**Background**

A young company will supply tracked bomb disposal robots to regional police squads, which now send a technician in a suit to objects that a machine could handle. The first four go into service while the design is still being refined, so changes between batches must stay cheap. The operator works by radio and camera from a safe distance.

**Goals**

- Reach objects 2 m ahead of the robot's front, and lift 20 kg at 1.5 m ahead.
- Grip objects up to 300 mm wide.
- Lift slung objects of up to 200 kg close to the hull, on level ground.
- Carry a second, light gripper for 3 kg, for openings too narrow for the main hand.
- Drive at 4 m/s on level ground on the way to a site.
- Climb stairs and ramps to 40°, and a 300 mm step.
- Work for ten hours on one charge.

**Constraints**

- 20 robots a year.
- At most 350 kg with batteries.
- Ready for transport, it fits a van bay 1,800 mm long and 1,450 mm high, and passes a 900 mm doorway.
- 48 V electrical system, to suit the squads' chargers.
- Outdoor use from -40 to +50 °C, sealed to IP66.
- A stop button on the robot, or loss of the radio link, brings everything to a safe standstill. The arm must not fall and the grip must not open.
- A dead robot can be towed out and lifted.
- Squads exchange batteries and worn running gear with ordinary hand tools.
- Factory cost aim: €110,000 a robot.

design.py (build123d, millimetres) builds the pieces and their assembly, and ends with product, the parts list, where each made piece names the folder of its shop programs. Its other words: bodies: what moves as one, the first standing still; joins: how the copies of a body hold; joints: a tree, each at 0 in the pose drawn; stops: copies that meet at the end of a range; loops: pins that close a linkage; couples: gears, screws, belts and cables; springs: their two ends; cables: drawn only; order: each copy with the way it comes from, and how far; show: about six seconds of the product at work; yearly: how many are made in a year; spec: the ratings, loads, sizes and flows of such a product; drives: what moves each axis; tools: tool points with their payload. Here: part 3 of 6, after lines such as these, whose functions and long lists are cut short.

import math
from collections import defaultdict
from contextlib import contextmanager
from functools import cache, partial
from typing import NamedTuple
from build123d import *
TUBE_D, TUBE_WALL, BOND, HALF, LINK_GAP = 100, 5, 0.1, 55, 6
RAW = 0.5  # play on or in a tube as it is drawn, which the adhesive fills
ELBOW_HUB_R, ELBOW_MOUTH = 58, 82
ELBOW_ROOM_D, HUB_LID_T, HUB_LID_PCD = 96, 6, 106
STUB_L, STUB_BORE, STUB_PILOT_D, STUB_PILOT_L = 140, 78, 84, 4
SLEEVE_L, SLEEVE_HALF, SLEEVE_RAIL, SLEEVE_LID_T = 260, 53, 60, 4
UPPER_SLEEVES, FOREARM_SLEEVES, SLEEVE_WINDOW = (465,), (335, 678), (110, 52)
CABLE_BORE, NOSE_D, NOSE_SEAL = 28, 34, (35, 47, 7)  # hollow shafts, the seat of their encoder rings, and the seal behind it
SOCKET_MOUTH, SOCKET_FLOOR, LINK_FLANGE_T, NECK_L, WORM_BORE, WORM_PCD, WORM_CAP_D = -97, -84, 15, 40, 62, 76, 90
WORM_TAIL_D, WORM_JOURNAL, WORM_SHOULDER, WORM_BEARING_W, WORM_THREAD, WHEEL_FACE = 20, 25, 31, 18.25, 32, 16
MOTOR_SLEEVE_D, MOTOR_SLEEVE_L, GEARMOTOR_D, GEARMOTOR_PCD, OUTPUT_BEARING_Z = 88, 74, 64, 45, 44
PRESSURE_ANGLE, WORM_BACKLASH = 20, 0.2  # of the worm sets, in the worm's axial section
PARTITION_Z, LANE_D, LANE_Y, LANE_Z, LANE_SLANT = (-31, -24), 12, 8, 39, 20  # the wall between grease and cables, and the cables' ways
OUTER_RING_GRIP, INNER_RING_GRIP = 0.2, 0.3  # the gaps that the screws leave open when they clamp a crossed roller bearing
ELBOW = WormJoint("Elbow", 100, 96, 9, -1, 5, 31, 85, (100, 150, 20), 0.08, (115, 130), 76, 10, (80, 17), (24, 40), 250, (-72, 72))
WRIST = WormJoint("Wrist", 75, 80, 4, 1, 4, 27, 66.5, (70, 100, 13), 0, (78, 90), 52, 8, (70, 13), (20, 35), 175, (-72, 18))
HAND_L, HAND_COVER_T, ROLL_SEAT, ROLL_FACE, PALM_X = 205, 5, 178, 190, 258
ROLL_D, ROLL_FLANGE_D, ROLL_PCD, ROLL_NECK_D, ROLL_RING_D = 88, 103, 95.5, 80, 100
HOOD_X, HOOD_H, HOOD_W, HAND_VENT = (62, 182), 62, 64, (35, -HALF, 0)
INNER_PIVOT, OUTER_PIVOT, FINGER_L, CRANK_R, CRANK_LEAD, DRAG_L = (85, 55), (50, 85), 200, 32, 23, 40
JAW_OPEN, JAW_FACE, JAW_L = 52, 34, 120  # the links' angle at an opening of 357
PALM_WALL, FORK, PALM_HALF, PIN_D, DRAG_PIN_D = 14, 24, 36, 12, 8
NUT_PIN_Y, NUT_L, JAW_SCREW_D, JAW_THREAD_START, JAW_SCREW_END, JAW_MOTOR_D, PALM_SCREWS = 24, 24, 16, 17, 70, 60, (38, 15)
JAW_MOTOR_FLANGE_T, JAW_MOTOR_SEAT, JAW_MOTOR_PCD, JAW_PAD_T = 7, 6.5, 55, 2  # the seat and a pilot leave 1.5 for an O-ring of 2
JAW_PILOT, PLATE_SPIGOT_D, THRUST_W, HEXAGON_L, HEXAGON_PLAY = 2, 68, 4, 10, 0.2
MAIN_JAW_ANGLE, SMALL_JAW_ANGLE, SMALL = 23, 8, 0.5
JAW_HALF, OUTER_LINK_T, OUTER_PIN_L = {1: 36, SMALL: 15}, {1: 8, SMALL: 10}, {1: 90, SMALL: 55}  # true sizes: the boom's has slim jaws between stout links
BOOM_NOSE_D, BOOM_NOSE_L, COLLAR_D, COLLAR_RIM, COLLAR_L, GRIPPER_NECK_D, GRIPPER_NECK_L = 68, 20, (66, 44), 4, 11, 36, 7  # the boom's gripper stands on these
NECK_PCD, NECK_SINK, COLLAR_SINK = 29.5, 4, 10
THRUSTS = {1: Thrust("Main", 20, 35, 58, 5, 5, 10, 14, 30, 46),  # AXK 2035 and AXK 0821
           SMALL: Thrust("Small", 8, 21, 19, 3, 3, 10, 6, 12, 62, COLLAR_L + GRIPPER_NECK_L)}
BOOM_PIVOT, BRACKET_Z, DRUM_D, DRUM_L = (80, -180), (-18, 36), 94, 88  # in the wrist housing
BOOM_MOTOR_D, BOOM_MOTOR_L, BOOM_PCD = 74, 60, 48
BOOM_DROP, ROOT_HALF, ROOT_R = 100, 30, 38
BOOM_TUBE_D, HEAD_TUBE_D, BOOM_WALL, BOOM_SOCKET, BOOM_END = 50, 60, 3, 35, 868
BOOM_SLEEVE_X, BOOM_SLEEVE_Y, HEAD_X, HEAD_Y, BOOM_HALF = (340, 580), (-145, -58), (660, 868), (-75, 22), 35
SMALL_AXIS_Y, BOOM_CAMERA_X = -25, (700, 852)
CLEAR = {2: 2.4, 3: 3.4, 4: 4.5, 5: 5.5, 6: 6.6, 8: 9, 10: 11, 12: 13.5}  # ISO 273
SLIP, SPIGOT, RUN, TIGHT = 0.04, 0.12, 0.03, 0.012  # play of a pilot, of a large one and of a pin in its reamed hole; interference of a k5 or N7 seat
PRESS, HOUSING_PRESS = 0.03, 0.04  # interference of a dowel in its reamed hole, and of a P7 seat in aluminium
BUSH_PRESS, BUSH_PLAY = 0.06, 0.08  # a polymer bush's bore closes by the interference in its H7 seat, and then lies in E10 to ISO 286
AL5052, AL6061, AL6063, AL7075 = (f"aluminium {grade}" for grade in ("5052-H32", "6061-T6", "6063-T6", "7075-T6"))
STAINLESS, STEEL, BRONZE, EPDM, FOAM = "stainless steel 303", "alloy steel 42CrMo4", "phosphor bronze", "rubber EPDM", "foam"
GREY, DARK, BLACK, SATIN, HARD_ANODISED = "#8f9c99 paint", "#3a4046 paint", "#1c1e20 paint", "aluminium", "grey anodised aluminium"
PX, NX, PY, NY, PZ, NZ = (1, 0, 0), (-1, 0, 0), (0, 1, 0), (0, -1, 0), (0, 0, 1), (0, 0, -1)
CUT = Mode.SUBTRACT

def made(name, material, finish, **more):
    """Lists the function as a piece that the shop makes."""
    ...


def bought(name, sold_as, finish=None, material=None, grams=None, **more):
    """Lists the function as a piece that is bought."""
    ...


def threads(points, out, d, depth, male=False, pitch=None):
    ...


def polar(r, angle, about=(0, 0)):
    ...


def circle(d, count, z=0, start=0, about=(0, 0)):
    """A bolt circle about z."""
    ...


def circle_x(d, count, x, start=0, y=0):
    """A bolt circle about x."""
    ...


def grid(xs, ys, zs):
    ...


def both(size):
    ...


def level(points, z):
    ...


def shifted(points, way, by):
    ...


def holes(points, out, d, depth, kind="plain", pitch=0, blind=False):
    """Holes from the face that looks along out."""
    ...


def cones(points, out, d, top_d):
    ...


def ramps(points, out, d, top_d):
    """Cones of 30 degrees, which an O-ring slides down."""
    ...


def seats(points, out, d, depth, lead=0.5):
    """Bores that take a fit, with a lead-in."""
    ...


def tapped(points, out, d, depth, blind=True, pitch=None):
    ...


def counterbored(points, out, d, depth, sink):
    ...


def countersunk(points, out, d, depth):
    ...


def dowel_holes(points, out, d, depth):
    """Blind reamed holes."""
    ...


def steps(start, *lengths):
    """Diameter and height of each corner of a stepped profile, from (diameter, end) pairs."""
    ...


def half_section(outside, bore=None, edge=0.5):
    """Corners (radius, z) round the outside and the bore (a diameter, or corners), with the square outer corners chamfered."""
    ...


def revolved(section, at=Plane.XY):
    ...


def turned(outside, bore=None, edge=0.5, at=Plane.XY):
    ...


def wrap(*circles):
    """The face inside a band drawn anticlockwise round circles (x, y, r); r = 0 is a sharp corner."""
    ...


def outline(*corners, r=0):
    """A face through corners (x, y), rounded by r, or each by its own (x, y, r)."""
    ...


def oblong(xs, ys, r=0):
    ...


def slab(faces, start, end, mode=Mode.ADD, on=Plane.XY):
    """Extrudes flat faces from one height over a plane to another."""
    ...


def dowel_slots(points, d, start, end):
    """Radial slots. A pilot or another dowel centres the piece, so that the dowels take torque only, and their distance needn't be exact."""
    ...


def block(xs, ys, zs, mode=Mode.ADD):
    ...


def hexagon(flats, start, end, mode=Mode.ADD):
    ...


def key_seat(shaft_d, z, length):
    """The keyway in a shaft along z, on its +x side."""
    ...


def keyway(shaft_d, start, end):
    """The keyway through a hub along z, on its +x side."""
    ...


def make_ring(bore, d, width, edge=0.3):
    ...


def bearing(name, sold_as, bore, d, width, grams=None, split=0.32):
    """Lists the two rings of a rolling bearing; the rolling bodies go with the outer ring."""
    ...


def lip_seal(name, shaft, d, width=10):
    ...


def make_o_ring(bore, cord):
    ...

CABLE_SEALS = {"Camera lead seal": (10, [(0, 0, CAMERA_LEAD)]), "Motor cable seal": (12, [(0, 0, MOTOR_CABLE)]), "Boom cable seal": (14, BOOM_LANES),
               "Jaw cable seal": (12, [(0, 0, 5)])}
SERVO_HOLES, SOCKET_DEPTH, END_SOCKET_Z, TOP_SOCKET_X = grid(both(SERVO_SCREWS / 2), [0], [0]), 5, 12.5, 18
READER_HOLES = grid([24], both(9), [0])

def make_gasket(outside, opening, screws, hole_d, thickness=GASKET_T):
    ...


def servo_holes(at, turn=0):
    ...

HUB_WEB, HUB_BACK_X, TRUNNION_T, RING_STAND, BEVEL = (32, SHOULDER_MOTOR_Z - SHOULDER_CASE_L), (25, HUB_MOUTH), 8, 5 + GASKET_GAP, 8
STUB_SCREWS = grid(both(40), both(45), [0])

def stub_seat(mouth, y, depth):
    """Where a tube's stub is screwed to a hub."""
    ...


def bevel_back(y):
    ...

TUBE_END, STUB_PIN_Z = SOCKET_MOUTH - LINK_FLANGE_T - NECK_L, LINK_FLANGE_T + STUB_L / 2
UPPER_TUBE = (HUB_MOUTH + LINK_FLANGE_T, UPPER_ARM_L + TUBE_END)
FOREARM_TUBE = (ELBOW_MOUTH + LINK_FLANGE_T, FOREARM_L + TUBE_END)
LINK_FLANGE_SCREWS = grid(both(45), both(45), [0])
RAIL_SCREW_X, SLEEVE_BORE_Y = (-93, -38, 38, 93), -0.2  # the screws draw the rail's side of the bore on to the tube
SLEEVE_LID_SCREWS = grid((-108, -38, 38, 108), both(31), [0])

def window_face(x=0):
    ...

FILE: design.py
def make_link_tube(ends, sleeves, rail):
    with BuildPart() as tube:
        turned(steps(ends[0], (TUBE_D, ends[1])), TUBE_D - 2 * TUBE_WALL, 0, at=Plane.YZ)
        countersunk([(ends[0] + STUB_L / 2, 0, -TUBE_D / 2)], NZ, 5, TUBE_WALL + 1)  # clocks the tube on its stub
        for x in sleeves:  # a window for the servo drive
            slab(window_face(x), 0, TUBE_D, CUT)
            tapped(grid([x + dx for dx in RAIL_SCREW_X], [rail * HALF], [0]), (0, rail, 0), 5, 12, False)
    return tube.part


@made("Upper arm tube", AL6061, SATIN)
def make_upper_arm_tube():
    return make_link_tube(UPPER_TUBE, UPPER_SLEEVES, 1)


@made("Forearm tube", AL6061, SATIN)
def make_forearm_tube():
    return make_link_tube(FOREARM_TUBE, FOREARM_SLEEVES, -1)


def flange_face():
    return outline((-HALF, HALF), (-HALF, BEVEL - HALF), (BEVEL - HALF, -HALF), (HALF - BEVEL, -HALF), (HALF, BEVEL - HALF), (HALF, HALF), r=1)


def stub_blank(flange_d=156):
    return half_section(steps(-STUB_PILOT_L, (STUB_PILOT_D - SLIP, 0), (flange_d, LINK_FLANGE_T), (TUBE_D - 2 * TUBE_WALL - RAW, LINK_FLANGE_T + STUB_L)), STUB_BORE)


@made("Tube stub", AL7075, GREY)
def make_tube_stub():
    """A tube's near end is bonded over it. At the shoulder's peak of 2,500 N m the tube presses on it with 9 MPa, and each screw carries 13 kN."""
    with BuildPart() as stub:
        revolved(stub_blank())
        slab(flange_face(), -STUB_PILOT_L, LINK_FLANGE_T + STUB_L, Mode.INTERSECT)
        holes(STUB_SCREWS, NZ, CLEAR[10], LINK_FLANGE_T)
        tapped([(TUBE_D / 2 - TUBE_WALL, 0, STUB_PIN_Z)], PX, 5, 8, False)
    return stub.part


def link_flange_blank(flange_d=156):
    pilot, end = SOCKET_MOUTH - SOCKET_FLOOR + 1, LINK_FLANGE_T + NECK_L
    outside = steps(pilot, (TUBE_D, 0), (flange_d, LINK_FLANGE_T)) + [(TUBE_D + 4, LINK_FLANGE_T), (TUBE_D, LINK_FLANGE_T + 2), (TUBE_D, end)]
    return half_section(outside, steps(pilot, (TUBE_D - 7, 0), (TUBE_D - 2 * TUBE_WALL, end)))


@made("Link flange", AL6061, SATIN)
def make_link_flange():
    """Finished first, and then butt-welded to a tube's far end on a mandrel; the neck keeps the weld's heat from face and pilot.
    The seam is dressed flush. Its four screws let the gearbox come off with its motor."""
    with BuildPart() as flange:
        revolved(link_flange_blank())
        slab(flange_face(), -HALF, LINK_FLANGE_T + NECK_L, Mode.INTERSECT)
        holes(LINK_FLANGE_SCREWS, NZ, CLEAR[8], LINK_FLANGE_T)
    return flange.part


def sleeve_section():
    """Corners (y, z) of the sleeve's extrusion: an octagon with a wide face for the lid, and a rail on one side."""
    half, flat, narrow = SLEEVE_HALF, SLEEVE_HALF - 13, 23
    return [(half, -narrow), (half, -20), (SLEEVE_RAIL, -20), (SLEEVE_RAIL, 20), (half, 20), (half, flat), (flat, half), (-flat, half),
            (-half, flat), (-half, -narrow), (-narrow, -half), (narrow, -half)]


@made("Link sleeve", AL6063, GREY)
def make_link_sleeve():
    with BuildPart() as sleeve:
        slab(outline(*sleeve_section()), *both(SLEEVE_L / 2), on=Plane.YZ)
        holes([(SLEEVE_L / 2, SLEEVE_BORE_Y, 0)], PX, TUBE_D + RAW, SLEEVE_L, None)
        slab(window_face(), 0, SLEEVE_HALF, CUT)
        tapped(level(SLEEVE_LID_SCREWS, SLEEVE_HALF), PZ, 4, 7.5)
        holes(grid(RAIL_SCREW_X, [SLEEVE_RAIL], [0]), PY, CLEAR[5], 12)
    return sleeve.part


def sleeve_lid_face():
    x, y, cut = SLEEVE_L / 2 - 1, SLEEVE_HALF - 14, 12
    return outline((cut - x, -y), (x - cut, -y), (x, cut - y), (x, y - cut), (x - cut, y), (cut - x, y), (-x, y - cut), (-x, cut - y), r=4)


@made("Sleeve gasket", EPDM, "black rubber")
def make_sleeve_gasket():
    return make_gasket(sleeve_lid_face(), window_face(), SLEEVE_LID_SCREWS, CLEAR[4])


@made("Sleeve lid", AL5052, GREY)
def make_sleeve_lid():
    with BuildPart() as lid:
        slab(sleeve_lid_face(), 0, SLEEVE_LID_T)
        countersunk(level(SLEEVE_LID_SCREWS + SERVO_HOLES, SLEEVE_LID_T), PZ, 4, SLEEVE_LID_T)
    return lid.part


def output_dowels(joint, z):
    """Two dowels in the shaft stand in slots of the wheel and of the link, and take the torque that the screws' friction leaves."""
    return circle(joint.pcd, 2, z, 90 if joint is ELBOW else 22.5)


def output_screws(joint, z):
    """On the wrist's small circle the dowels take the places of two of the eight."""
    return [point for k, point in enumerate(circle(joint.pcd, 8, z, 22.5)) if joint is ELBOW or k % 4]


def output_seat(joint, z, out):
    """Where a link is screwed to a worm joint's output shaft, from its own room."""
    floor = joint.link[0]
    seats([(0, 0, z)], out, 40, 4.5)
    holes(output_screws(joint, z), out, CLEAR[joint.screw_d], floor)
    dowel_slots(output_dowels(joint, 0), joint.screw_d, *sorted((z, z - out[2] * (joint.dowel[1] + 1))))
    holes([(0, 0, z)], out, 30, floor)


HUB_LID_SCREWS = circle(HUB_LID_PCD, 8, 0, 22.5)


@made("Elbow hub", AL6061, GREY)
def make_elbow_hub():
    mouth, r = ELBOW_MOUTH, ELBOW_HUB_R
    with BuildPart() as hub:
        slab(wrap((0, 0, r), (mouth, -r, 0), (mouth, r, 0)), -HALF, HALF)
        output_seat(ELBOW, HALF, PZ)
        seats([(0, 0, -HALF)], NZ, ELBOW_ROOM_D, 2 * HALF - ELBOW.link[0], 1)
        tapped(level(HUB_LID_SCREWS, -HALF), NZ, 4, 12)
        stub_seat(mouth, 0, 28)
        holes([(mouth - 28, 0, 0)], PX, 50, 16)  # the cables' way
    return hub.part


@made("Elbow hub lid", AL6061, GREY)
def make_elbow_hub_lid():
    """Carries the sling's eye, whose load its spigot takes. Its z points out of the hub."""
    with BuildPart() as lid:
        turned(steps(-21, (30, -COVER_PILOT), *grooved(ELBOW_ROOM_D - 0.1, COVER_GROOVE_Z, 0), (2 * ELBOW_HUB_R, HUB_LID_T)))
        tapped([(0, 0, HUB_LID_T)], PZ, 12, 21)
        holes(HUB_LID_SCREWS, NZ, CLEAR[4], HUB_LID_T)
    return lid.part


@bought("Sling eye", "swivel lifting eye M12, 750 kg in any direction", "#c0281e paint", "alloy steel", 190, threads=threads([(0, 0, 0)], PZ, 12, 18, True))
def make_sling_eye():
    with BuildPart() as eye:
        turned(steps(-18, (12, 0), (30, 12)), edge=1)
        with Locations(Plane((0, 0, 31), z_dir=PY)):
            Torus(20, 5)
    return eye.part


# =============================================================== Worm joints of the elbow and the wrist
# The joint's axis is z, and the worm lies along x in line with the tube. The turned pieces' z points to the output.

# The wheel's room is shut by a partition and three lip seals, and filled with fluid grease. Cables and encoder lie in the dry room under the cover.

CAP_T, SEAL_RING_T, COVER_RIM, COVER_PILOT = 8, HALF - OUTPUT_BEARING_Z, 7, 9
LOWER_BEARING_X, CARRIER_L, CLUTCH_L, WORM_SEAL = -50 - WORM_BEARING_W, 12, 64, (WORM_JOURNAL, 40, 7)
CARRIER_X = LOWER_BEARING_X - CARRIER_L
CLUTCH_X = (CARRIER_X - 1 - CLUTCH_L, CARRIER_X - 1)  # between the shoulders of the gearmotor's shaft and the worm

CLUTCH_MIDDLE, GEARMOTOR_X = sum(CLUTCH_X) / 2, SOCKET_FLOOR - MOTOR_SLEEVE_L
WHEEL_SEAT, NOSE_END, LINK_FACE, SHIM_T, WORM_KEY_L = -2, -36, HALF + LINK_GAP, 0.5, 28
WORM_KEY_X, GEARMOTOR_KEY_Z = CLUTCH_MIDDLE + CLUTCH_L / 4, CLUTCH_MIDDLE - CLUTCH_L / 4 - GEARMOTOR_X
BRACKET_SCREW_X, BRACKET_SCREW_Z, BOOM_CABLE_AT = (22, 46), sum(BRACKET_Z) / 2, (30, -38)
O_RING_CORD, GROOVE_W, GROOVE_DEPTH, COVER_GROOVE_Z, PARTITION_GROOVE_Z, CARRIER_GROOVE_X = 2, 2.7, 1.55, -4.65, -28, CARRIER_X + 4.5
RAMP_Z, PARTITION_BOSS_D, PARTITION_BOSS_T, PULL_HOLES = -31.6, 80, 4, grid([0], both(33), [PARTITION_Z[0]])
POCKET_DEPTH = 22
STANDOFFS, STANDOFF_L = grid(both(43), both(20), [0]), HALF + PARTITION_Z[0]
lip_seal("Worm seal", *WORM_SEAL)
lip_seal("Partition seal", *NOSE_SEAL)


def grooved(d, middle, end):
    """Steps of a spigot with a groove for an O-ring."""
    return (d, middle - GROOVE_W / 2), (d - 2 * GROOVE_DEPTH, middle + GROOVE_W / 2), (d, end)


def o_ring(name, d):
    """For the groove of a spigot. The list gives O-rings by size alone, so the order must name low-temperature nbr for all of them, as for the shaft seals."""
    bore = round(d - 2 * GROOVE_DEPTH, 1)
    bought(name, f"ORING {bore:g}x{O_RING_CORD}")(partial(make_o_ring, bore, O_RING_CORD))


def lane(joint, side, along=0):
    """A point on the axis of one of the two cable ways, which slant from the tube into the dry room."""
    return (*polar(along, LANE_SLANT, (SOCKET_FLOOR, side * LANE_Y - joint.centres)), -joint.out * LANE_Z)


def grease_ports(joint):
    """Mouth and the way that it opens, to fill and to drain. The first lies beside the worm's upper bearing"""
    return ((upper_bearing_x(joint) - 6.5, -joint.centres - 6, HALF), PZ), ((-43, -joint.centres - 13, -HALF), NZ)


def cover_screws(joint, z):
    return circle(2 * joint.drum_r - 11, 12, z, 15)


def ring_screws(joint, z):
    return circle(joint.bearing[1] + 16, 8, z, 22.5)


def upper_bearing_x(joint):
    return joint.drum_r - CAP_T - 5 - WORM_BEARING_W


def make_worm_housing(joint):
    r, y, out, corner = joint.drum_r, -joint.centres, joint.out, joint.corner_r
    output_side, cover_side, (_, bearing_d, bearing_w) = (0, 0, out), (0, 0, -out), joint.bearing
    recess, worm_room = OUTPUT_BEARING_Z - OUTER_RING_GRIP, joint.worm_d + 2 * joint.module + 1
    with BuildPart() as housing:
        slab(wrap((0, 0, r), (SOCKET_MOUTH, y + HALF, 0), (SOCKET_MOUTH, y - HALF, 0), (r - corner, y - HALF + corner, corner)), -HALF, HALF)
        bevel_back(y - HALF)
        seats([(0, 0, -out * HALF)], cover_side, joint.mouth_d, HALF + RAMP_Z, 1)
        holes([(0, 0, out * RAMP_Z)], cover_side, 2 * joint.room_r, PARTITION_Z[1] - RAMP_Z, "seat")
        ramps([(0, 0, out * RAMP_Z)], cover_side, 2 * joint.room_r, joint.mouth_d - 0.2)
        holes([(0, 0, -out * HALF)], cover_side, 2 * joint.room_r - 3, HALF + WHEEL_FACE + 3)
        tapped(cover_screws(joint, -out * HALF), cover_side, 4, 6.5)  # they end short of the cables' ways
        seats([(0, 0, out * HALF)], output_side, bearing_d + 30, HALF - recess)
        seats([(0, 0, out * recess)], output_side, bearing_d + joint.seat_play, bearing_w - OUTER_RING_GRIP)
        holes([(0, 0, out * HALF)], output_side, bearing_d - 14, HALF)
        tapped(ring_screws(joint, out * recess), output_side, 5, 11)
        seats([(SOCKET_MOUTH, y, 0)], NX, TUBE_D + SPIGOT, SOCKET_FLOOR - SOCKET_MOUTH, 1)
        tapped([(SOCKET_MOUTH, y + dy, z) for dy, z, _ in LINK_FLANGE_SCREWS], NX, 8, 17)
        seats([(SOCKET_FLOOR, y, 0)], NX, WORM_BORE - HOUSING_PRESS, LOWER_BEARING_X + WORM_BEARING_W + 1 - SOCKET_FLOOR)
        holes([(SOCKET_FLOOR, y, 0)], NX, worm_room, 1 - SOCKET_FLOOR)
        tapped(circle_x(WORM_PCD, 8, SOCKET_FLOOR, -90 * out, y)[1:], NX, 6, 17.5)
        holes([lane(joint, side, -3) for side in (-1, 1)], (*polar(-1, LANE_SLANT), 0), LANE_D, 88)
        holes([(r, y, 0)], PX, WORM_CAP_D + 0.4, CAP_T)
        seats([(r - CAP_T, y, 0)], PX, WORM_BORE - HOUSING_PRESS, r - CAP_T - upper_bearing_x(joint) + 1)
        holes([(r - CAP_T, y, 0)], PX, worm_room, r - CAP_T)
        tapped(circle_x(WORM_PCD, 6, r - CAP_T, 30, y), PX, 6, 10)
        for mouth, side in grease_ports(joint):
            tapped([mouth], side, 10, 38, False, 1)
        slab(oblong(joint.pocket_x, (y - HALF + BEVEL + 2, y - 22), 8.5), -HALF, POCKET_DEPTH - HALF, CUT)
        if joint is WRIST:
            tapped(grid(BRACKET_SCREW_X, [y - HALF], [BRACKET_SCREW_Z]), NY, 8, 17)
            holes([(BOOM_CABLE_AT[0], y - HALF, BOOM_CABLE_AT[1])], NY, CABLE_SEALS["Boom cable seal"][0], 84)
    return housing.part


@bought("Grease plug", "taper screw plug DIN906 M10x1, steel, hexagon socket 5", "blackened steel", "mild steel S235", 3.9, threads=threads([(0, 0, 0)], PZ, 10, 8, True, 1))
def make_grease_plug():
    with BuildPart() as plug:
        turned(steps(-8, (10, 0)))
        hexagon(5, -4, 0, CUT)
    return plug.part


def make_worm_cover(joint):
    """Its z points out of the housing."""
    r, pilot = joint.drum_r, joint.mouth_d - 0.1
    with BuildPart() as cover:
        turned(steps(-COVER_PILOT, *grooved(pilot, COVER_GROOVE_Z, 0), (2 * r, COVER_RIM)), steps(-COVER_PILOT, (pilot - 10, 0), (0, COVER_RIM)), 0.5)
        with BuildSketch(Plane.XZ):
            with BuildLine():
                Polyline((0, COVER_RIM + 6), (0, COVER_RIM), (r - 11, COVER_RIM))
                TangentArc((0, COVER_RIM + 6), (r - 11, COVER_RIM), tangent=(1, 0))
            make_face()
        revolve(axis=Axis.Z)
        counterbored(cover_screws(joint, COVER_RIM), PZ, 4, COVER_RIM, 3)
        tapped(READER_HOLES, NZ, 3, 7)
        tapped(STANDOFFS, NZ, 3, 6)
    return cover.part


def make_partition(joint):
    """The cover's standoffs keep it on its shoulder. Two blind threads take a puller."""
    end = PARTITION_Z[1] + PARTITION_BOSS_T
    with BuildPart() as partition:
        turned(steps(PARTITION_Z[0], *grooved(2 * joint.room_r - 0.1, PARTITION_GROOVE_Z, PARTITION_Z[1]), (PARTITION_BOSS_D, end)),
               steps(PARTITION_Z[0], (NOSE_SEAL[1], PARTITION_Z[1]), (NOSE_SEAL[1] - 3, end)), 0.3)
        tapped(PULL_HOLES, NZ, 4, 6)
    return partition.part


def make_seal_ring(joint):
    with BuildPart() as ring:
        turned(steps(OUTPUT_BEARING_Z, (joint.bearing[1] + 30 - SPIGOT, HALF)), joint.seal[1])
        countersunk(ring_screws(joint, HALF), PZ, 5, SEAL_RING_T)
    return ring.part


def make_output_shaft(joint):
    """The wheel's screws enter its threads from one end, and the next link's from the other, so that the link comes off a closed gearbox."""
    bore, _, width = joint.bearing
    step = OUTPUT_BEARING_Z - width + INNER_RING_GRIP
    with BuildPart() as shaft:
        turned(steps(NOSE_END, (NOSE_D - SLIP, NOSE_END + 4), (NOSE_SEAL[0] - SLIP, step), (bore, OUTPUT_BEARING_Z), (joint.seal[0], LINK_FACE), (40 - SLIP, LINK_FACE + 4)), CABLE_BORE)
        tapped(output_screws(joint, LINK_FACE), PZ, joint.screw_d, LINK_FACE - step, False)
        holes(output_dowels(joint, LINK_FACE), PZ, joint.screw_d - PRESS, LINK_FACE - step, "seat")
    return shaft.part


def wheel_flank(joint, z, side):
    """Points (x, y, z) up one flank of the gap that looks along +x. Each is where the worm's flank touches it, as the two roll on their pitch lines."""
    module, worm_r, wheel_r, slope = joint.module, joint.worm_d / 2, joint.wheel_d / 2, math.tan(math.radians(PRESSURE_ANGLE))
    deepest, shallowest, points = math.sqrt((worm_r + 1.2 * module) ** 2 - z * z), worm_r - 1.2 * module, []
    for k in range(7):
        reach = deepest + (shallowest - deepest) * k / 6  # from the worm's axis toward the wheel's
        r = math.hypot(reach, z)
        along = side * (joint.lead / 4 + WORM_BACKLASH / 2 - (r - worm_r) * slope) + module / 2 * math.atan2(z, reach)
        touch = (reach - worm_r) / (side * slope * reach / r + module / 2 * z / r ** 2)
        points.append(Vector(joint.centres - reach, touch, z).rotate(Axis.Z, math.degrees((along - touch) / wheel_r)))
    root = Vector(points[0].X, points[0].Y).normalized() * (joint.centres - deepest - 0.2)
    return [root + Vector(0, 0, z)] + points


def wheel_gap(joint):
    """The room between two teeth, which curves round the worm."""
    sections = []
    for k in range(-3, 4):
        (root, *left), (other_root, *right) = (wheel_flank(joint, (WHEEL_FACE + 0.5) * k / 3, side) for side in (-1, 1))
        flanks = [Edge.make_spline(points, parameters=list(range(len(points)))) for points in (left, right[::-1])]
        sections.append(Wire([Edge.make_line(root, left[0]), flanks[0], Edge.make_line(left[-1], right[-1]), flanks[1],
                              Edge.make_line(right[0], other_root), Edge.make_line(other_root, root)]))
    return Solid.make_loft(sections)


def make_worm_wheel(joint):
    """With the joint straight, a gap faces the worm."""
    bore, _, width = joint.bearing
    hub_end, gap = OUTPUT_BEARING_Z - width, wheel_gap(joint)
    with BuildPart() as wheel:
        turned(steps(-WHEEL_FACE, (joint.wheel_d + 2 * joint.module, WHEEL_FACE), (bore + 11, hub_end)),
               steps(-WHEEL_FACE, (joint.wheel_d - 7 * joint.module, WHEEL_SEAT), (NOSE_SEAL[0], hub_end)), 0)
        holes(output_screws(joint, WHEEL_SEAT), NZ, CLEAR[joint.screw_d], hub_end - WHEEL_SEAT)
        dowel_slots(output_dowels(joint, 0), joint.screw_d, WHEEL_SEAT, hub_end)
        with PolarLocations(0, joint.teeth, -90 * joint.out):
            add(gap, mode=CUT)
    return wheel.part


def make_worm(joint):
    """Its z is the housing's x. At z = 0 the thread looks along +x."""
    top, journal, lead, r = upper_bearing_x(joint), WORM_JOURNAL + TIGHT, joint.lead, joint.worm_d / 2
    flank = [(r + height, lead / 4 + height * math.tan(math.radians(PRESSURE_ANGLE))) for height in (-1.2 * joint.module, joint.module + 0.5)]
    turns = math.ceil(WORM_THREAD / lead)
    with BuildPart() as groove:
        with BuildLine() as path:
            Helix(lead, lead, r)
        with BuildSketch(Plane.XZ):
            Polygon(*[(x, -z) for x, z in flank], *flank[::-1], align=None)
        sweep(path=path.line, is_frenet=True)
    with BuildPart() as worm:
        turned(steps(CLUTCH_MIDDLE + 0.5, (WORM_TAIL_D - 0.02, CLUTCH_X[1]), (journal, LOWER_BEARING_X + WORM_BEARING_W), (WORM_SHOULDER, -WORM_THREAD),
                     (joint.worm_d + 2 * joint.module, WORM_THREAD), (WORM_SHOULDER, top), (journal, top + WORM_BEARING_W)))
        key_seat(WORM_TAIL_D, WORM_KEY_X, WORM_KEY_L)
        for turn in range(-turns, turns + 1):
            with Locations(Pos(0, 0, (turn - 0.75) * lead) * Rot(0, 0, -90)):
                add(groove.part, mode=CUT)
    return worm.part


bought("Worm shim", "shim ring 50 x 62 to DIN 988, 0.3 to 0.7 thick, chosen for the bearings' preload", "steel", "steel")(partial(make_ring, 50, WORM_BORE - 0.2, SHIM_T, 0))


@made("Worm cap", AL6061, GREY)
def make_worm_cap():
    with BuildPart() as cap:
        turned(steps(SHIM_T - 5, (WORM_BORE - 3 * SLIP, 0), (WORM_CAP_D, CAP_T)), steps(SHIM_T - 5, (50, -1), (0, CAP_T)))
        countersunk(circle(WORM_PCD, 6, CAP_T, 30), PZ, 6, CAP_T)
    return cap.part


@made("Seal carrier", AL6061, SATIN)
def make_seal_carrier():
    """Lies between the motor sleeve and the worm's lower bearing, and keeps the grease from the clutch."""
    with BuildPart() as carrier:
        turned(steps(CARRIER_X, *grooved(WORM_BORE - 3 * SLIP, CARRIER_GROOVE_X, LOWER_BEARING_X)), steps(CARRIER_X, (WORM_SEAL[1], LOWER_BEARING_X - 3), (55, LOWER_BEARING_X)), 0.3)
    return carrier.part


o_ring("Carrier O-ring", WORM_BORE - 3 * SLIP)
o_ring("Hub lid O-ring", ELBOW_ROOM_D - 0.1)
SLEEVE_SCREWS = circle(WORM_PCD, 8, MOTOR_SLEEVE_L)[1:]


@made("Motor sleeve", AL6061, SATIN)
def make_motor_sleeve():
    """Presses the seal carrier on the worm's lower bearing, and carries the gearmotor inside the tube. Its z points into the tube."""
    with BuildPart() as sleeve:
        turned(steps(SOCKET_FLOOR - CARRIER_X, (WORM_BORE - 3 * SLIP, 0), (MOTOR_SLEEVE_D, MOTOR_SLEEVE_L)),
               steps(SOCKET_FLOOR - CARRIER_X, (56, MOTOR_SLEEVE_L - 8), (34, MOTOR_SLEEVE_L)))
        slab(oblong((LANE_Z - LANE_D / 2 - 0.5, MOTOR_SLEEVE_D), both(LANE_Y + LANE_D / 2 + 1)), 0, MOTOR_SLEEVE_L, CUT)  # the cables' way
        holes(SLEEVE_SCREWS, PZ, CLEAR[6], MOTOR_SLEEVE_L)
        holes(circle(GEARMOTOR_PCD, 4, MOTOR_SLEEVE_L, 45), PZ, CLEAR[5], 8)
    return sleeve.part


@bought("Slip clutch", f"multi-plate slip clutch coupling 54 x {CLUTCH_L}, bores 20 keyed, adjustable from 40 to 140 N m", "blackened steel", "steel", 700)
def make_slip_clutch():
    """Set to 130 N m in the elbow and to 50 N m in the wrist."""
    with BuildPart() as clutch:
        turned(steps(CLUTCH_X[0], (32, CLUTCH_X[0] + 12), (54, CLUTCH_X[1] - 10), (32, CLUTCH_X[1])), WORM_TAIL_D)
        keyway(WORM_TAIL_D, *CLUTCH_X)
    return clutch.part


GEARMOTOR_HOLES = circle(GEARMOTOR_PCD, 4, 0, 45)


def make_gearmotor_case(joint):
    with BuildPart() as case:
        turned(steps(-joint.motor_l, (54, 25 - joint.motor_l), (60, -80), (GEARMOTOR_D, 0), (34 - SLIP, 3)),
               steps(-joint.motor_l, (0, -30), (30.2, -6), (25.2, 3)))
        holes(GEARMOTOR_HOLES, PZ, 5, 12)
    return case.part


def make_gearmotor_shaft():
    with BuildPart() as shaft:
        turned(steps(-29.9, (30, -6.1), (25, CLUTCH_X[0] - GEARMOTOR_X - 0.3), (WORM_TAIL_D - 0.02, CLUTCH_MIDDLE - GEARMOTOR_X - 0.5)))
        key_seat(WORM_TAIL_D, GEARMOTOR_KEY_Z, WORM_KEY_L)
    return shaft.part


for joint, sold_as, grams in (
        (ELBOW, "planetary servo gearmotor 64, 48 V, 600 W, 64 to 1, 90 N m, peak 140 N m, 50 rpm, with encoder and brake 2 N m", 3500),
        (WRIST, "planetary servo gearmotor 64, 48 V, 200 W, 80 to 1, 36 N m, 37 rpm, with encoder and brake 0.8 N m", 2100)):
    bought(f"{joint.name} gearmotor", sold_as, BLACK, "steel", grams, threads=threads(GEARMOTOR_HOLES, PZ, 5, 12))(partial(make_gearmotor_case, joint))
    bought(f"{joint.name} gearmotor shaft", sold_as, "steel", "steel", 200)(make_gearmotor_shaft)
    bearing(f"{joint.name} bearing", "crossed roller bearing {} x {} x {}".format(*joint.bearing), *joint.bearing, {"Elbow": 1450, "Wrist": 350}[joint.name], 0.44)
    lip_seal(f"{joint.name} seal", *joint.seal)
    o_ring(f"{joint.name} partition O-ring", 2 * joint.room_r - 0.1)
    o_ring(f"{joint.name} cover O-ring", joint.mouth_d - 0.1)

for joint, rated, worm_grams, wheel_grams in ((ELBOW, 1200, 1500, 4200), (WRIST, 400, 1250, 2150)):
    sizes = f"module {joint.module}, right-handed, for centres of {joint.centres} and {rated} N m at 50 rpm of the worm"
    bought(f"{joint.name} worm", f"ground worm shaft to DIN 3975, one start, {sizes}, ends finished to order", "steel", "case-hardening steel 16MnCr5", worm_grams)(
        partial(make_worm, joint))
    bought(f"{joint.name} worm wheel", f"worm wheel of CuSn12Ni to DIN 3975, {joint.teeth} teeth, {sizes}, bored to order", "bronze", BRONZE, wheel_grams)(
        partial(make_worm_wheel, joint))


@made("Elbow housing", AL6061, GREY)
def make_elbow_housing():
    return make_worm_housing(ELBOW)


@made("Wrist housing", AL6061, GREY)
def make_wrist_housing():
    return make_worm_housing(WRIST)


@made("Elbow cover", AL6061, GREY)
def make_elbow_cover():
    return make_worm_cover(ELBOW)


@made("Wrist cover", AL6061, GREY)
def make_wrist_cover():
    return make_worm_cover(WRIST)


@made("Elbow seal ring", AL6061, GREY)
def make_elbow_seal_ring():
    return make_seal_ring(ELBOW)


@made("Wrist seal ring", AL6061, GREY)
def make_wrist_seal_ring():
    return make_seal_ring(WRIST)


@made("Elbow shaft", AL7075, HARD_ANODISED)
def make_elbow_shaft():
    return make_output_shaft(ELBOW)


@made("Wrist shaft", AL7075, HARD_ANODISED)
def make_wrist_shaft():
    return make_output_shaft(WRIST)


@made("Elbow partition", AL6061, SATIN)
def make_elbow_partition():
    return make_partition(ELBOW)


@made("Wrist partition", AL6061, SATIN)
def make_wrist_partition():
    return make_partition(WRIST)


# =============================================================== Hand
# x runs along the gripper from the wrist's axis; the top is -y.

HAND_ROOM, HAND_ROOM_FLOOR, ROLL_BACK, NOSE_RING_T = 44.5, WRIST.link[0] - HALF, 104, 11
HAND_ROOM_END, HAND_POCKET_X, HAND_POCKET_FLOOR = 160, 42, -48  # as light as it can be, for the robot's balance
HAND_COVER_SCREWS = [(6 - HALF, 0, 0)] + grid((10, 90), both(HALF - 6), [0]) + grid([168], both(45), [0])
HAND_SERVOS = ((5, 0), (55, 0))
NOSE_RING_SCREWS = grid([0], both(45), both(45))
HOOD_SCREWS = grid((HOOD_X[0] - 8, HOOD_X[1] + 7), [-HALF], both(27))
PAD_SCREWS, PAD_T, CAMERA_CABLE_X = grid((112, 165), [HALF], both(24)), 18, 88


def hand_face(inset=0, end=HAND_L, r=0):
    half = HALF - inset
    return wrap((0, 0, half), (end - r, r - half, r), (end - r, half - r, r))


@made("Hand body", AL6061, GREY)
def make_hand_body():
    with BuildPart() as hand:
        slab(hand_face(), -HALF, HALF)
        slab(hand_face(HALF - HAND_ROOM, HAND_ROOM_END, 10.5), HAND_ROOM_FLOOR, HALF, CUT)
        slab(oblong((HAND_POCKET_X, HAND_ROOM_END), both(HAND_ROOM), 10.5), HAND_POCKET_FLOOR, HAND_ROOM_FLOOR, CUT)
        output_seat(WRIST, -HALF, NZ)
        holes([(HAND_L, 0, 0)], PX, ROLL_FLANGE_D + 0.4, HAND_L - ROLL_SEAT)
        seats([(ROLL_SEAT, 0, 0)], PX, ROLL_D, ROLL_SEAT - HAND_ROOM_END + 11)
        tapped(circle_x(ROLL_PCD, 8, ROLL_SEAT, 22.5), PX, 4, 12)
        tapped(shifted(NOSE_RING_SCREWS, PX, HAND_L), PX, 5, 11)
        tapped(level(HAND_COVER_SCREWS, HALF), PZ, 4, 8.5)
        tapped(HOOD_SCREWS, NY, 4, 6)
        tapped(PAD_SCREWS, PY, 4, 7.5)
        holes([(CAMERA_CABLE_X, -HALF, 0)], NY, CABLE_SEALS["Camera lead seal"][0], HALF - HAND_ROOM)
        tapped([HAND_VENT], NY, 12, HALF - HAND_ROOM, False, 1.5)
    return hand.part


@made("Hand gasket", EPDM, "black rubber")
def make_hand_gasket():
    return make_gasket(hand_face(1, HAND_L - 1, 3), hand_face(HALF - HAND_ROOM, HAND_ROOM_END, 10.5), HAND_COVER_SCREWS, CLEAR[4])


@made("Hand cover", AL6061, GREY)
def make_hand_cover():
    with BuildPart() as cover:
        slab(hand_face(0.5, HAND_L - 1, 3), 0, HAND_COVER_T)
        slab(wrap((92, 0, 20), (165, 0, 28)), HAND_COVER_T - 1.5, HAND_COVER_T, CUT)
        countersunk(level(HAND_COVER_SCREWS + [p for at in HAND_SERVOS for p in servo_holes(at, 90)], HAND_COVER_T), PZ, 4, HAND_COVER_T)
    return cover.part


@made("Hand pad", "acetal (POM)", "#7d8a88 plastic")
def make_hand_pad():
    with BuildPart() as pad:
        slab(outline((55, HALF), (HAND_L - 6, HALF), (HAND_L - 10, HALF + PAD_T, 5), (95, HALF + PAD_T, 20), (55, HALF + 2)), *both(36))
        counterbored(shifted(PAD_SCREWS, PY, PAD_T), PY, 4, PAD_T, 8)
    return pad.part


WRIST_CAMERA = ((100, HOOD_X[1] - 12), (-HALF - 50, -HALF), both(22))


@made("Camera hood", "PA12", GREY)
def make_camera_hood():
    (back, front), top = HOOD_X, -HALF - HOOD_H
    with BuildPart() as hood:
        slab(outline((back, -HALF), (front, -HALF), (front, top, 4), (back + 30, top, 12)), *both(HOOD_W / 2))
        block((back - 15, front + 14), (-HALF - 4, -HALF), both(HOOD_W / 2))
        (x0, x1), (y0, y1), (z0, z1) = WRIST_CAMERA
        block((x0 - 0.3, x1 + 0.3), (y0 - 0.3, y1), (z0 - 0.3, z1 + 0.3), CUT)
        block((back + 18, x0), (-HALF - 26, -HALF), both(12), CUT)  # room for the camera's plug
        holes([(front, -HALF - 28, 0)], PX, 34, front - x1)
        for side in (-1, 1):
            slab(wrap((112, top + 25, 12), (152, top + 25, 14)), side * (HOOD_W / 2 - 6), side * HOOD_W, CUT)
        holes(HOOD_SCREWS, PY, CLEAR[4], 4)
    return hood.part


@bought("Wrist camera", "sealed zoom camera with lamp, 70 x 50 x 44, powered through its Ethernet pair", BLACK, "aluminium", 190)
def make_wrist_camera():
    with BuildPart() as camera:
        block(*WRIST_CAMERA)
        cones([(WRIST_CAMERA[0][1], -HALF - 28, 0)], PX, 20, 30)
    return camera.part


ROLL_MOTOR = "hollow servo actuator 88, strain wave 25, 160 to 1, 67 N m, 48 V, 100 W, crossed roller output, brake 0.6 N m, two encoders"
ROLL_HOLES, ROLL_DOWELS, CAPSULE_HOLES = circle(44, 6, ROLL_FACE), circle(44, 2, ROLL_FACE, 90), circle(42, 2, ROLL_BACK)


@bought("Roll actuator", ROLL_MOTOR, BLACK, "aluminium and steel", 1250, threads=threads(CAPSULE_HOLES, NZ, 3, 8))
def make_roll_actuator():
    with BuildPart() as case:
        turned(steps(ROLL_BACK, (ROLL_D - SLIP, ROLL_SEAT), (ROLL_FLANGE_D, ROLL_SEAT + 10)), steps(ROLL_BACK, (24.2, 160), (68.2, ROLL_SEAT + 2), (60.2, ROLL_SEAT + 10)))
        holes(circle(ROLL_PCD, 8, ROLL_SEAT, 22.5), NZ, CLEAR[4], 10)
        holes(CAPSULE_HOLES, NZ, 3, 8)
    return case.part


@bought("Roll actuator output", ROLL_MOTOR, "steel", "steel", 450, threads=threads(ROLL_HOLES, PZ, 5, 12))
def make_roll_actuator_output():
    with BuildPart() as output:
        turned(steps(ROLL_BACK + 0.5, (24, 160.1), (68, ROLL_SEAT + 1.9), (60, ROLL_FACE)), 14)
        holes(ROLL_HOLES, PZ, 5, 12)
        holes(ROLL_DOWELS, PZ, 5 + RUN, 6)
    return output.part


CAPSULE = "capsule slip ring 22, 12 ways, 5 A"


@bought("Capsule slip ring stator", CAPSULE, "black plastic", "PC", 25)
def make_capsule_stator():
    with BuildPart() as stator:
        turned(steps(ROLL_BACK - 24, (22, ROLL_BACK - 3), (50, ROLL_BACK)), steps(ROLL_BACK - 24, (0, ROLL_BACK - 20), (17.2, ROLL_BACK - 3), (14.2, ROLL_BACK)))
        holes(CAPSULE_HOLES, PZ, CLEAR[3], 3)
    return stator.part


@bought("Capsule slip ring rotor", CAPSULE, "brass", "brass and epoxy", 12)
def make_capsule_rotor():
    with BuildPart() as rotor:
        turned(steps(ROLL_BACK - 19.9, (17, ROLL_BACK - 3.1), (14 - SLIP, ROLL_BACK + 12)))
    return rotor.part


lip_seal("Roll seal", ROLL_NECK_D, 95)


@made("Nose ring", AL6061, GREY)
def make_nose_ring():
    with BuildPart() as ring:
        slab(oblong(both(HALF - 1), both(HALF - 1), 9), 0, NOSE_RING_T)
        seats([(0, 0, NOSE_RING_T)], PZ, 95, NOSE_RING_T)
        countersunk([(y, z, NOSE_RING_T) for _, y, z in NOSE_RING_SCREWS], PZ, 5, NOSE_RING_T)
    return ring.part


def palm_screws(k, z):
    return grid(both(PALM_SCREWS[0] * k), both(PALM_SCREWS[1] * k), [z])


@made("Roll flange", AL7075, HARD_ANODISED)
def make_roll_flange():
    """Sits on the roll actuator's output by a recess and two dowels, and carries the jaw actuator in its hollow."""
    back, face = ROLL_FACE - 1.5, PALM_X - THRUSTS[1].plate
    with BuildPart() as flange:
        turned(steps(back, (ROLL_NECK_D, HAND_L + NOSE_RING_T + 2), (ROLL_RING_D, face)),
               steps(back, (60 + SLIP, ROLL_FACE), (16, ROLL_FACE + 7), (JAW_MOTOR_D + 0.2, face - JAW_MOTOR_SEAT), (JAW_MOTOR_D + 10.1, face)), 1)
        holes(ROLL_HOLES, NZ, CLEAR[5], 7)
        dowel_slots(ROLL_DOWELS, 5, ROLL_FACE, ROLL_FACE + 7)
        tapped(palm_screws(1, face), PZ, 8, 16)
    return flange.part


# =============================================================== Grippers, at the scale k

JAW_SHUT = math.degrees(math.asin((JAW_FACE - INNER_PIVOT[1]) / FINGER_L))
PIVOT_STEP = (OUTER_PIVOT[0] - INNER_PIVOT[0], OUTER_PIVOT[1] - INNER_PIVOT[1])
DRAG_T, THRUST_PLAY = 10, 0.1


def crank_pin(angle):
    return polar(CRANK_R, angle - CRANK_LEAD - 90, INNER_PIVOT)


def nut_x(angle):
    x, y = crank_pin(angle)
    return x - math.sqrt(DRAG_L ** 2 - (y - NUT_PIN_Y) ** 2)


STOP_PIN_X = nut_x(JAW_OPEN) + NUT_L / 2 + DRAG_PIN_D / 2


def press_bore(d):
    return d - (PRESS if d > 6 else 0.02)


def sized(k, *points):
    return [tuple(k * v for v in point) for point in points]


def thrust_faces(k):
    """From the palm's back: the rear bearing's seat, the two faces of the screw's collar, and the front bearing's seat."""
    front = PALM_WALL * k - THRUSTS[k].lip
    collar = front - THRUST_W - THRUSTS[k].collar
    return collar - THRUST_W, collar, front - THRUST_W, front


def jaw_motor_z(k):
    return JAW_PILOT * k - THRUSTS[k].plate - THRUSTS[k].stand


def jaw_motor_screws(k, z):
    return circle(JAW_MOTOR_PCD * k, 4, z)


def make_palm(k):
    (x1, y1), (x2, y2), top, thrust, front = INNER_PIVOT, OUTER_PIVOT, PALM_HALF * k, THRUSTS[k], thrust_faces(k)[3]
    with BuildPart() as palm:
        slab(wrap(*sized(k, (0, -50, 0), (x2, -y2, 14), (x1, -y1, 16), (x1, y1, 16), (x2, y2, 14), (0, 50, 0))), -top, top)
        block((PALM_WALL * k, 120 * k), both(120 * k), both(FORK * k), CUT)
        seats(sized(k, (x1, y1, PALM_HALF), (x1, -y1, PALM_HALF)), PZ, press_bore(PIN_D * k), 2 * top)
        seats(sized(k, (x2, y2, PALM_HALF), (x2, -y2, PALM_HALF)), PZ, PIN_D * k + RUN, 2 * top)
        seats([(STOP_PIN_X * k, 0, top)], PZ, press_bore(DRAG_PIN_D * k), 2 * top)
        seats([(0, 0, 0)], NX, PLATE_SPIGOT_D * k, JAW_PILOT * k + 0.3, 0.3)
        holes([(0, 0, 0)], NX, thrust.d + 0.3, front)
        holes([(front, 0, 0)], NX, thrust.bore + 2, thrust.lip, "seat")
        counterbored([(PALM_WALL * k, y, z) for y, z, _ in palm_screws(k, 0)], PX, 8 * k, PALM_WALL * k, 8 * k)
    return palm.part


def bowed(k, angle, bow, width, part=(0, 1)):
    """A strip that bows outward, along a part of the way between a link's two pins."""
    middle = polar(bow * k, angle + 90, polar(FINGER_L * k / 2, angle))
    return SlotArc(Edge.make_three_point_arc((0, 0), middle, polar(FINGER_L * k, angle)).trim(*part), width * k, mode=Mode.PRIVATE)


def make_drive_link(k):
    """A bell crank: the nut's drag link pulls its ear."""
    half = FORK * k - 0.3
    with BuildPart() as link:
        with BuildSketch(Plane.XY.offset(-half)) as side:
            add(bowed(k, CRANK_LEAD, 8, 26))
            add(wrap(*sized(k, (0, 0, 13), (0, -CRANK_R, 9))))
            fillet(side.vertices().sort_by_distance((12.5 * k, -7 * k, 0))[0], 8.5 * k)
            add(bowed(k, CRANK_LEAD, 8, 13, (0.2, 0.82)), mode=CUT)
        extrude(amount=2 * half)
        block(both(20 * k), (-50 * k, -17 * k), both(DRAG_T * k / 2 + 0.2), CUT)
        seats([(0, 0, half), (*polar(FINGER_L * k, CRANK_LEAD), half)], PZ, PIN_D * k + RUN, 2 * half)
        seats([(0, -CRANK_R * k, half)], PZ, press_bore(DRAG_PIN_D * k), 2 * half)
    return link.part


def make_outer_link(k):
    with BuildPart() as link:
        with BuildSketch(Plane.XY.offset(-OUTER_LINK_T[k] / 2)):
            add(bowed(k, 0, 22, 26))
        extrude(amount=OUTER_LINK_T[k])
        holes(grid((0, FINGER_L * k), [0], [OUTER_LINK_T[k] / 2]), PZ, press_bore(PIN_D * k), OUTER_LINK_T[k], "seat")
    return link.part


def make_drag_link(k):
    with BuildPart() as link:
        slab(wrap(*sized(k, (0, 0, 8.5), (DRAG_L, 0, 8.5))), *both(DRAG_T * k / 2))
        holes(grid((0, DRAG_L * k), [0], [DRAG_T * k / 2]), PZ, DRAG_PIN_D * k + RUN, DRAG_T * k, "seat")
    return link.part


def jaw_slots(k):
    return [wrap(*[(x * k, y, 6.5 * k) for y in both(JAW_HALF[k] - 16 * k)]) for x in range(40, JAW_L - 10, 22)]


def make_jaw_pad(k):
    with BuildPart() as pad:
        slab(oblong((26 * k, (JAW_L - 2) * k), both(JAW_HALF[k] - k), 3 * k), 0, JAW_PAD_T)
        slab(jaw_slots(k), 0, JAW_PAD_T, CUT)
    return pad.part


def make_jaw(k):
    top, face = JAW_HALF[k], JAW_PAD_T / k - JAW_FACE
    with BuildPart() as jaw:
        slab(outline(*sized(k, (-54, 30, 10), (-14, -18, 10), (10, face, 10), (JAW_L, face, 2), (JAW_L, 14 - JAW_FACE, 4), (28, 6, 40), (-30, 53, 10))), -top, top)
        slab(oblong((-80 * k, 24 * k), both(FORK * k), 8.5 * k), -60 * k, 60 * k, CUT, Plane.XZ)  # the fork for the drive link
        slab(jaw_slots(k), -60 * k, 60 * k, CUT, Plane.XZ)
        seats([(0, 0, top)], PZ, press_bore(PIN_D * k), 2 * top)
        seats(level(sized(k, PIVOT_STEP), top), PZ, PIN_D * k + RUN, 2 * top)
    return jaw.part


def make_jaw_nut(k):
    half = FORK * k - 0.05
    with BuildPart() as nut:
        slab(oblong(both(NUT_L * k / 2), both((NUT_PIN_Y + 9) * k), 5 * k), -half, half)
        for side in (-1, 1):
            block(both(NUT_L * k), sorted((side * 14 * k, side * 40 * k)), both(DRAG_T * k / 2 + 0.2), CUT)
        seats(grid([0], both(NUT_PIN_Y * k), [half]), PZ, press_bore(DRAG_PIN_D * k), 2 * half)
        tapped([(NUT_L * k / 2, 0, 0)], PX, JAW_SCREW_D * k, NUT_L * k, False)
    return nut.part


def jaw_screw_blank(k):
    thrust, (_, rear, front, _) = THRUSTS[k], thrust_faces(k)
    shanks = [(thrust.bore, PALM_WALL * k)] * (thrust.bore > JAW_SCREW_D * k) + [(JAW_SCREW_D * k, JAW_SCREW_END * k)]
    return half_section(steps(jaw_motor_z(k) - HEXAGON_L * k, (thrust.bore, rear + THRUST_PLAY), (thrust.d - 1, front), *shanks), edge=k)


def make_jaw_screw(k):
    tail, flats = jaw_motor_z(k) - HEXAGON_L * k, THRUSTS[k].flats
    with BuildPart() as spindle:
        revolved(jaw_screw_blank(k))
        with BuildSketch(Plane.XY.offset(tail)):
            Circle(THRUSTS[k].d)
            RegularPolygon(flats / 2, 6, major_radius=False, mode=CUT)
        extrude(amount=HEXAGON_L * k + 1, mode=CUT)
    return spindle.part


def neck_screws(z):
    return circle(NECK_PCD, 4, z, 45)


def make_thrust_plate(k):
    """It centres the palm, and takes the thrust that opens the jaws. The main one carries the actuator; the small one is screwed to its collar's neck."""
    thrust, top = THRUSTS[k], JAW_PILOT * k
    pilot_d = GRIPPER_NECK_D if thrust.stand else (JAW_MOTOR_D + 10) * k + SLIP
    with BuildPart() as plate:
        turned(steps(-thrust.plate, (ROLL_RING_D * k, 0), (PLATE_SPIGOT_D * k - SLIP, top)),
               steps(-thrust.plate, (pilot_d, top - thrust.plate), (thrust.bore + 1, thrust_faces(k)[0]), (thrust.d + 0.3, top)))
        if thrust.stand:
            tapped(palm_screws(k, 0), PZ, 8 * k, thrust.plate, False)
            counterbored(neck_screws(top), PZ, 3, thrust.plate, NECK_SINK + top)
        else:
            holes(palm_screws(k, 0), PZ, CLEAR[8 * k], thrust.plate)
            counterbored(jaw_motor_screws(k, top), PZ, 4 * k, thrust.plate, 4 * k + 0.5)
    return plate.part


def make_jaw_actuator(k):
    length = THRUSTS[k].motor_l
    with BuildPart() as case:
        turned(steps(-length, (JAW_MOTOR_D * k, -JAW_MOTOR_FLANGE_T * k), ((JAW_MOTOR_D + 10) * k, 0)),
               steps(-length, (0, -20 * k), (46 * k + 0.2, -4 * k), (38 * k + 0.2, 0)))
        holes(jaw_motor_screws(k, 0), PZ, 4 * k, 9 * k)
    return case.part


def make_jaw_actuator_output(k):
    with BuildPart() as output:
        turned(steps(0.1 - 20 * k, (46 * k, -4 * k - 0.1), (38 * k, -0.5)), edge=0.3)
        hexagon(THRUSTS[k].flats + HEXAGON_PLAY, -HEXAGON_L * k - 1, 0, CUT)
    return output.part

for k, grams, sold_as in (
        (1, 520, "flat servo actuator 60, strain wave 17, 50 to 1, 16 N m, 60 rpm, 48 V, 120 W, sealed crossed roller output with a hexagon socket of 14, with encoder"),
        (SMALL, 180, "mini servo actuator 30, strain wave 8, 100 to 1, 2.4 N m, 60 rpm, 48 V, 20 W, sealed crossed roller output with a hexagon socket of 6, with encoder")):
    name, bore, d, static_kn, lip, *_ = THRUSTS[k]
    bought(f"{name} jaw actuator", sold_as, BLACK, "aluminium and steel", 0.8 * grams, threads=threads(jaw_motor_screws(k, 0), PZ, 4 * k, 9 * k))(partial(make_jaw_actuator, k))
    bought(f"{name} jaw actuator output", sold_as, "steel", "steel", 0.2 * grams)(partial(make_jaw_actuator_output, k))
    bought(f"{name} jaw O-ring", f"ORING {JAW_MOTOR_D * k + 1:g}x{2 * k:g}")(partial(make_o_ring, JAW_MOTOR_D * k + 1, 2 * k))
    bought(f"{name} screw bush", f"polymer bush {bore} x {bore + 2} x {lip}, bore E10 when pressed in", "#55585a plastic", "PA6-GF30")(
        partial(make_ring, bore + BUSH_PLAY + BUSH_PRESS, bore + 2 + BUSH_PRESS, lip))
    sold_as = f"needle roller thrust bearing with two washers, greased, {bore} x {d} x {THRUST_W}, static {static_kn} kN"
    bought(f"{name} thrust bearing cage", sold_as, "steel", "bearing steel")(partial(make_ring, bore + SLIP, d - 0.4, THRUST_W - 1))
    bought(f"{name} thrust bearing washer", sold_as, "steel", "bearing steel")(partial(make_ring, bore + 0.3, d, 1, 0))


def jaw_thread(k, male):
    if male:
        return threads([(0, 0, JAW_SCREW_END * k)], PZ, JAW_SCREW_D * k, (JAW_SCREW_END - JAW_THREAD_START) * k, True)
    return threads([(NUT_L * k / 2, 0, 0)], PX, JAW_SCREW_D * k, NUT_L * k)


@made("Main palm", AL7075, DARK)
def make_main_palm():
    return make_palm(1)


@made("Small palm", AL7075, DARK)
def make_small_palm():
    return make_palm(SMALL)


@made("Main thrust plate", AL7075, HARD_ANODISED)
def make_main_thrust_plate():
    return make_thrust_plate(1)


@made("Small thrust plate", AL7075, SATIN)
def make_small_thrust_plate():
    return make_thrust_plate(SMALL)


@made("Main drive link", AL7075, SATIN)
def make_main_drive_link():
    return make_drive_link(1)


@made("Small drive link", AL7075, SATIN)
def make_small_drive_link():
    return make_drive_link(SMALL)


@made("Main outer link", AL6061, SATIN)
def make_main_outer_link():
    return make_outer_link(1)


@made("Small outer link", AL6061, SATIN)
def make_small_outer_link():
    return make_outer_link(SMALL)


@made("Main drag link", BRONZE, "bronze")
def make_main_drag_link():
    return make_drag_link(1)


@made("Small drag link", BRONZE, "bronze")
def make_small_drag_link():
    return make_drag_link(SMALL)


@made("Main jaw", AL7075, SATIN)
def make_main_jaw():
    return make_jaw(1)


@made("Small jaw", AL7075, SATIN)
def make_small_jaw():
    return make_jaw(SMALL)


@made("Main jaw pad", "rubber NBR", "black rubber")
def make_main_jaw_pad():
    return make_jaw_pad(1)


@made("Small jaw pad", "rubber NBR", "black rubber")
def make_small_jaw_pad():
    return make_jaw_pad(SMALL)


@made("Main jaw nut", BRONZE, "bronze", threads=jaw_thread(1, False))
def make_main_jaw_nut():
    return make_jaw_nut(1)


@made("Small jaw nut", BRONZE, "bronze", threads=jaw_thread(SMALL, False))
def make_small_jaw_nut():
    return make_jaw_nut(SMALL)


@made("Main lead screw", STAINLESS, "stainless steel", threads=jaw_thread(1, True))
def make_main_lead_screw():
    return make_jaw_screw(1)


@made("Small lead screw", STAINLESS, "stainless steel", threads=jaw_thread(SMALL, True))
def make_small_lead_screw():
    return make_jaw_screw(SMALL)


# =============================================================== Boom

BACK_Y, DRUM_SCREWS, DRUM_END, DRUM_FLANGE_T, DRUM_PCD = -WRIST.centres - HALF, [(66, -174), (66, -143)], 20, 8, 84
DRUM_DOWELS = [(48, -160), (72, -157)]
DRUM_CABLE_ANGLE, DRUM_CABLE_Z = 145, -DRUM_END - 7.5
BOOM_FACE = BRACKET_Z[0] - DRUM_L - DRUM_FLANGE_T - 2
ROOT_SCREWS = [(0, ROOT_R - 3.5, 0), (3.5 - ROOT_R, -50, 0), (ROOT_R - 8, -45, 0), (8 - ROOT_R, -123, 0), (ROOT_R - 8, -123, 0)]
SLEEVE_ROOM, HEAD_ROOM = ((380, 540), (-126, -68)), ((672, 858), (-61, 11))
BOOM_LID_T, CAMERA_SOCKET_X, HEAD_SCREW_X, NOSE_PCD, BOOM_MOUNT = 4, 478, (700, 830), 56, (548, -137, BOOM_HALF)
BOOM_TUBES = {"root": (ROOT_R - BOOM_SOCKET, BOOM_SLEEVE_X[0] + BOOM_SOCKET), "head": (BOOM_SLEEVE_X[1] - BOOM_SOCKET, BOOM_END)}
BOOM_CAMERA_SCREWS = grid((BOOM_CAMERA_X[0] + 12, BOOM_CAMERA_X[1] - 30), [HEAD_Y[1]], both(20))
HEAD_CAP_Y, HEAD_CAP_T, HEAD_PANEL_Y = (-45, 13), 16, (-45, -13)
HEAD_PORT_Y, HEAD_PORT_D = sum(HEAD_CAP_Y) / 2, 32
HEAD_CAP_SCREWS = grid([HEAD_X[0]], [HEAD_PORT_Y], both(22))
BOOM_CAMERA_H, HEAD_CABLE_X, HEAD_CABLE_D, HEAD_POST_D, HEAD_POST_L = 34, 765, 12, 12, HEAD_TUBE_D + 1


@made("Boom bracket", AL6061, "#a3aeab paint")
def make_boom_bracket():
    with BuildPart() as bracket:
        slab(outline((2, BACK_Y), (2, BACK_Y - 3), (WRIST.drum_r, BACK_Y - 76, 14), (WRIST.drum_r, BACK_Y)), *BRACKET_Z)
        counterbored(grid(BRACKET_SCREW_X, [BACK_Y - 60], [BRACKET_SCREW_Z]), NY, 8, 60, 50)
        counterbored(level(DRUM_SCREWS, BRACKET_Z[1]), PZ, 8, BRACKET_Z[1] - BRACKET_Z[0], 10)
        dowel_holes(level(DRUM_DOWELS, BRACKET_Z[0]), NZ, 8 - PRESS, 8)
    return bracket.part


@made("Boom drum", AL6061, DARK)
def make_boom_drum():
    """Its closed end lies on z = 0, and it opens toward -z."""
    with BuildPart() as drum:
        turned(steps(-DRUM_L, (DRUM_D, 0)), steps(-DRUM_L, (BOOM_MOTOR_D, -DRUM_END), (0, 0)), 1)
        tapped([(x - BOOM_PIVOT[0], y - BOOM_PIVOT[1], 0) for x, y in DRUM_SCREWS], PZ, 8, 13)
        dowel_holes([(x - BOOM_PIVOT[0], y - BOOM_PIVOT[1], 0) for x, y in DRUM_DOWELS], PZ, 8 + RUN, 9)
        tapped(circle(DRUM_PCD, 8, -DRUM_L, 22.5), NZ, 4, 10)
        holes([(*polar(DRUM_D / 2, DRUM_CABLE_ANGLE), DRUM_CABLE_Z)], (*polar(1, DRUM_CABLE_ANGLE), 0), CABLE_SEALS["Boom cable seal"][0], 12)
    return drum.part


BOOM_MOTOR = "hollow servo actuator 74, cycloidal, 1000 to 1, 75 N m, 48 V, 60 W, crossed roller output, brake 0.2 N m, two encoders"
BOOM_HOLES = circle(BOOM_PCD, 8, DRUM_FLANGE_T + 2)


@bought("Boom actuator", BOOM_MOTOR, DARK, "aluminium and steel", 900)
def make_boom_actuator():
    with BuildPart() as case:
        turned(steps(10 - BOOM_MOTOR_L, (BOOM_MOTOR_D - SLIP, 0), (DRUM_D, DRUM_FLANGE_T)), steps(10 - BOOM_MOTOR_L, (20.2, -14), (66.2, 2), (60.2, DRUM_FLANGE_T)))
        counterbored(circle(DRUM_PCD, 8, DRUM_FLANGE_T, 22.5), PZ, 4, DRUM_FLANGE_T, 4.5)
    return case.part


@bought("Boom actuator output", BOOM_MOTOR, "steel", "steel", 350, threads=threads(BOOM_HOLES, PZ, 5, 10))
def make_boom_actuator_output():
    with BuildPart() as output:
        turned(steps(10 - BOOM_MOTOR_L, (20, -13.9), (66, 1.9), (60, DRUM_FLANGE_T + 2)), 14)
        holes(BOOM_HOLES, PZ, 5, 10)
    return output.part


def root_face():
    foot = -BOOM_DROP - ROOT_HALF
    return wrap((0, 0, ROOT_R), (6 - ROOT_R, foot + 6, 6), (ROOT_R - 2, foot + 2, 2))


def root_room():
    return (Face(Wire.make_circle(ROOT_R - 7)) + wrap((-10, 0, 19), (-17, -BOOM_DROP, 13))).face()


def boom_socket(x, out, d, half):
    """A bonded seat for a boom tube, with a screw that pins it."""
    seats([(x, -BOOM_DROP, 0)], out, d + RAW, BOOM_SOCKET)
    holes([(x, -BOOM_DROP, 0)], out, 36, BOOM_SOCKET + 22)
    countersunk([(x - out[0] * BOOM_SOCKET / 2, -BOOM_DROP, -half)], NZ, 3, 12)


@made("Boom root", AL6061, DARK)
def make_boom_root():
    with BuildPart() as root:
        slab(root_face(), *both(ROOT_HALF))
        slab(root_room(), -ROOT_HALF, ROOT_HALF - 8, CUT)
        holes(circle(BOOM_PCD, 8, ROOT_HALF), PZ, CLEAR[5], 8)
        holes([(0, 0, ROOT_HALF)], PZ, 18, 8)
        boom_socket(ROOT_R, PX, BOOM_TUBE_D, ROOT_HALF)
        tapped(level(ROOT_SCREWS, -ROOT_HALF), NZ, 3, 7)
    return root.part
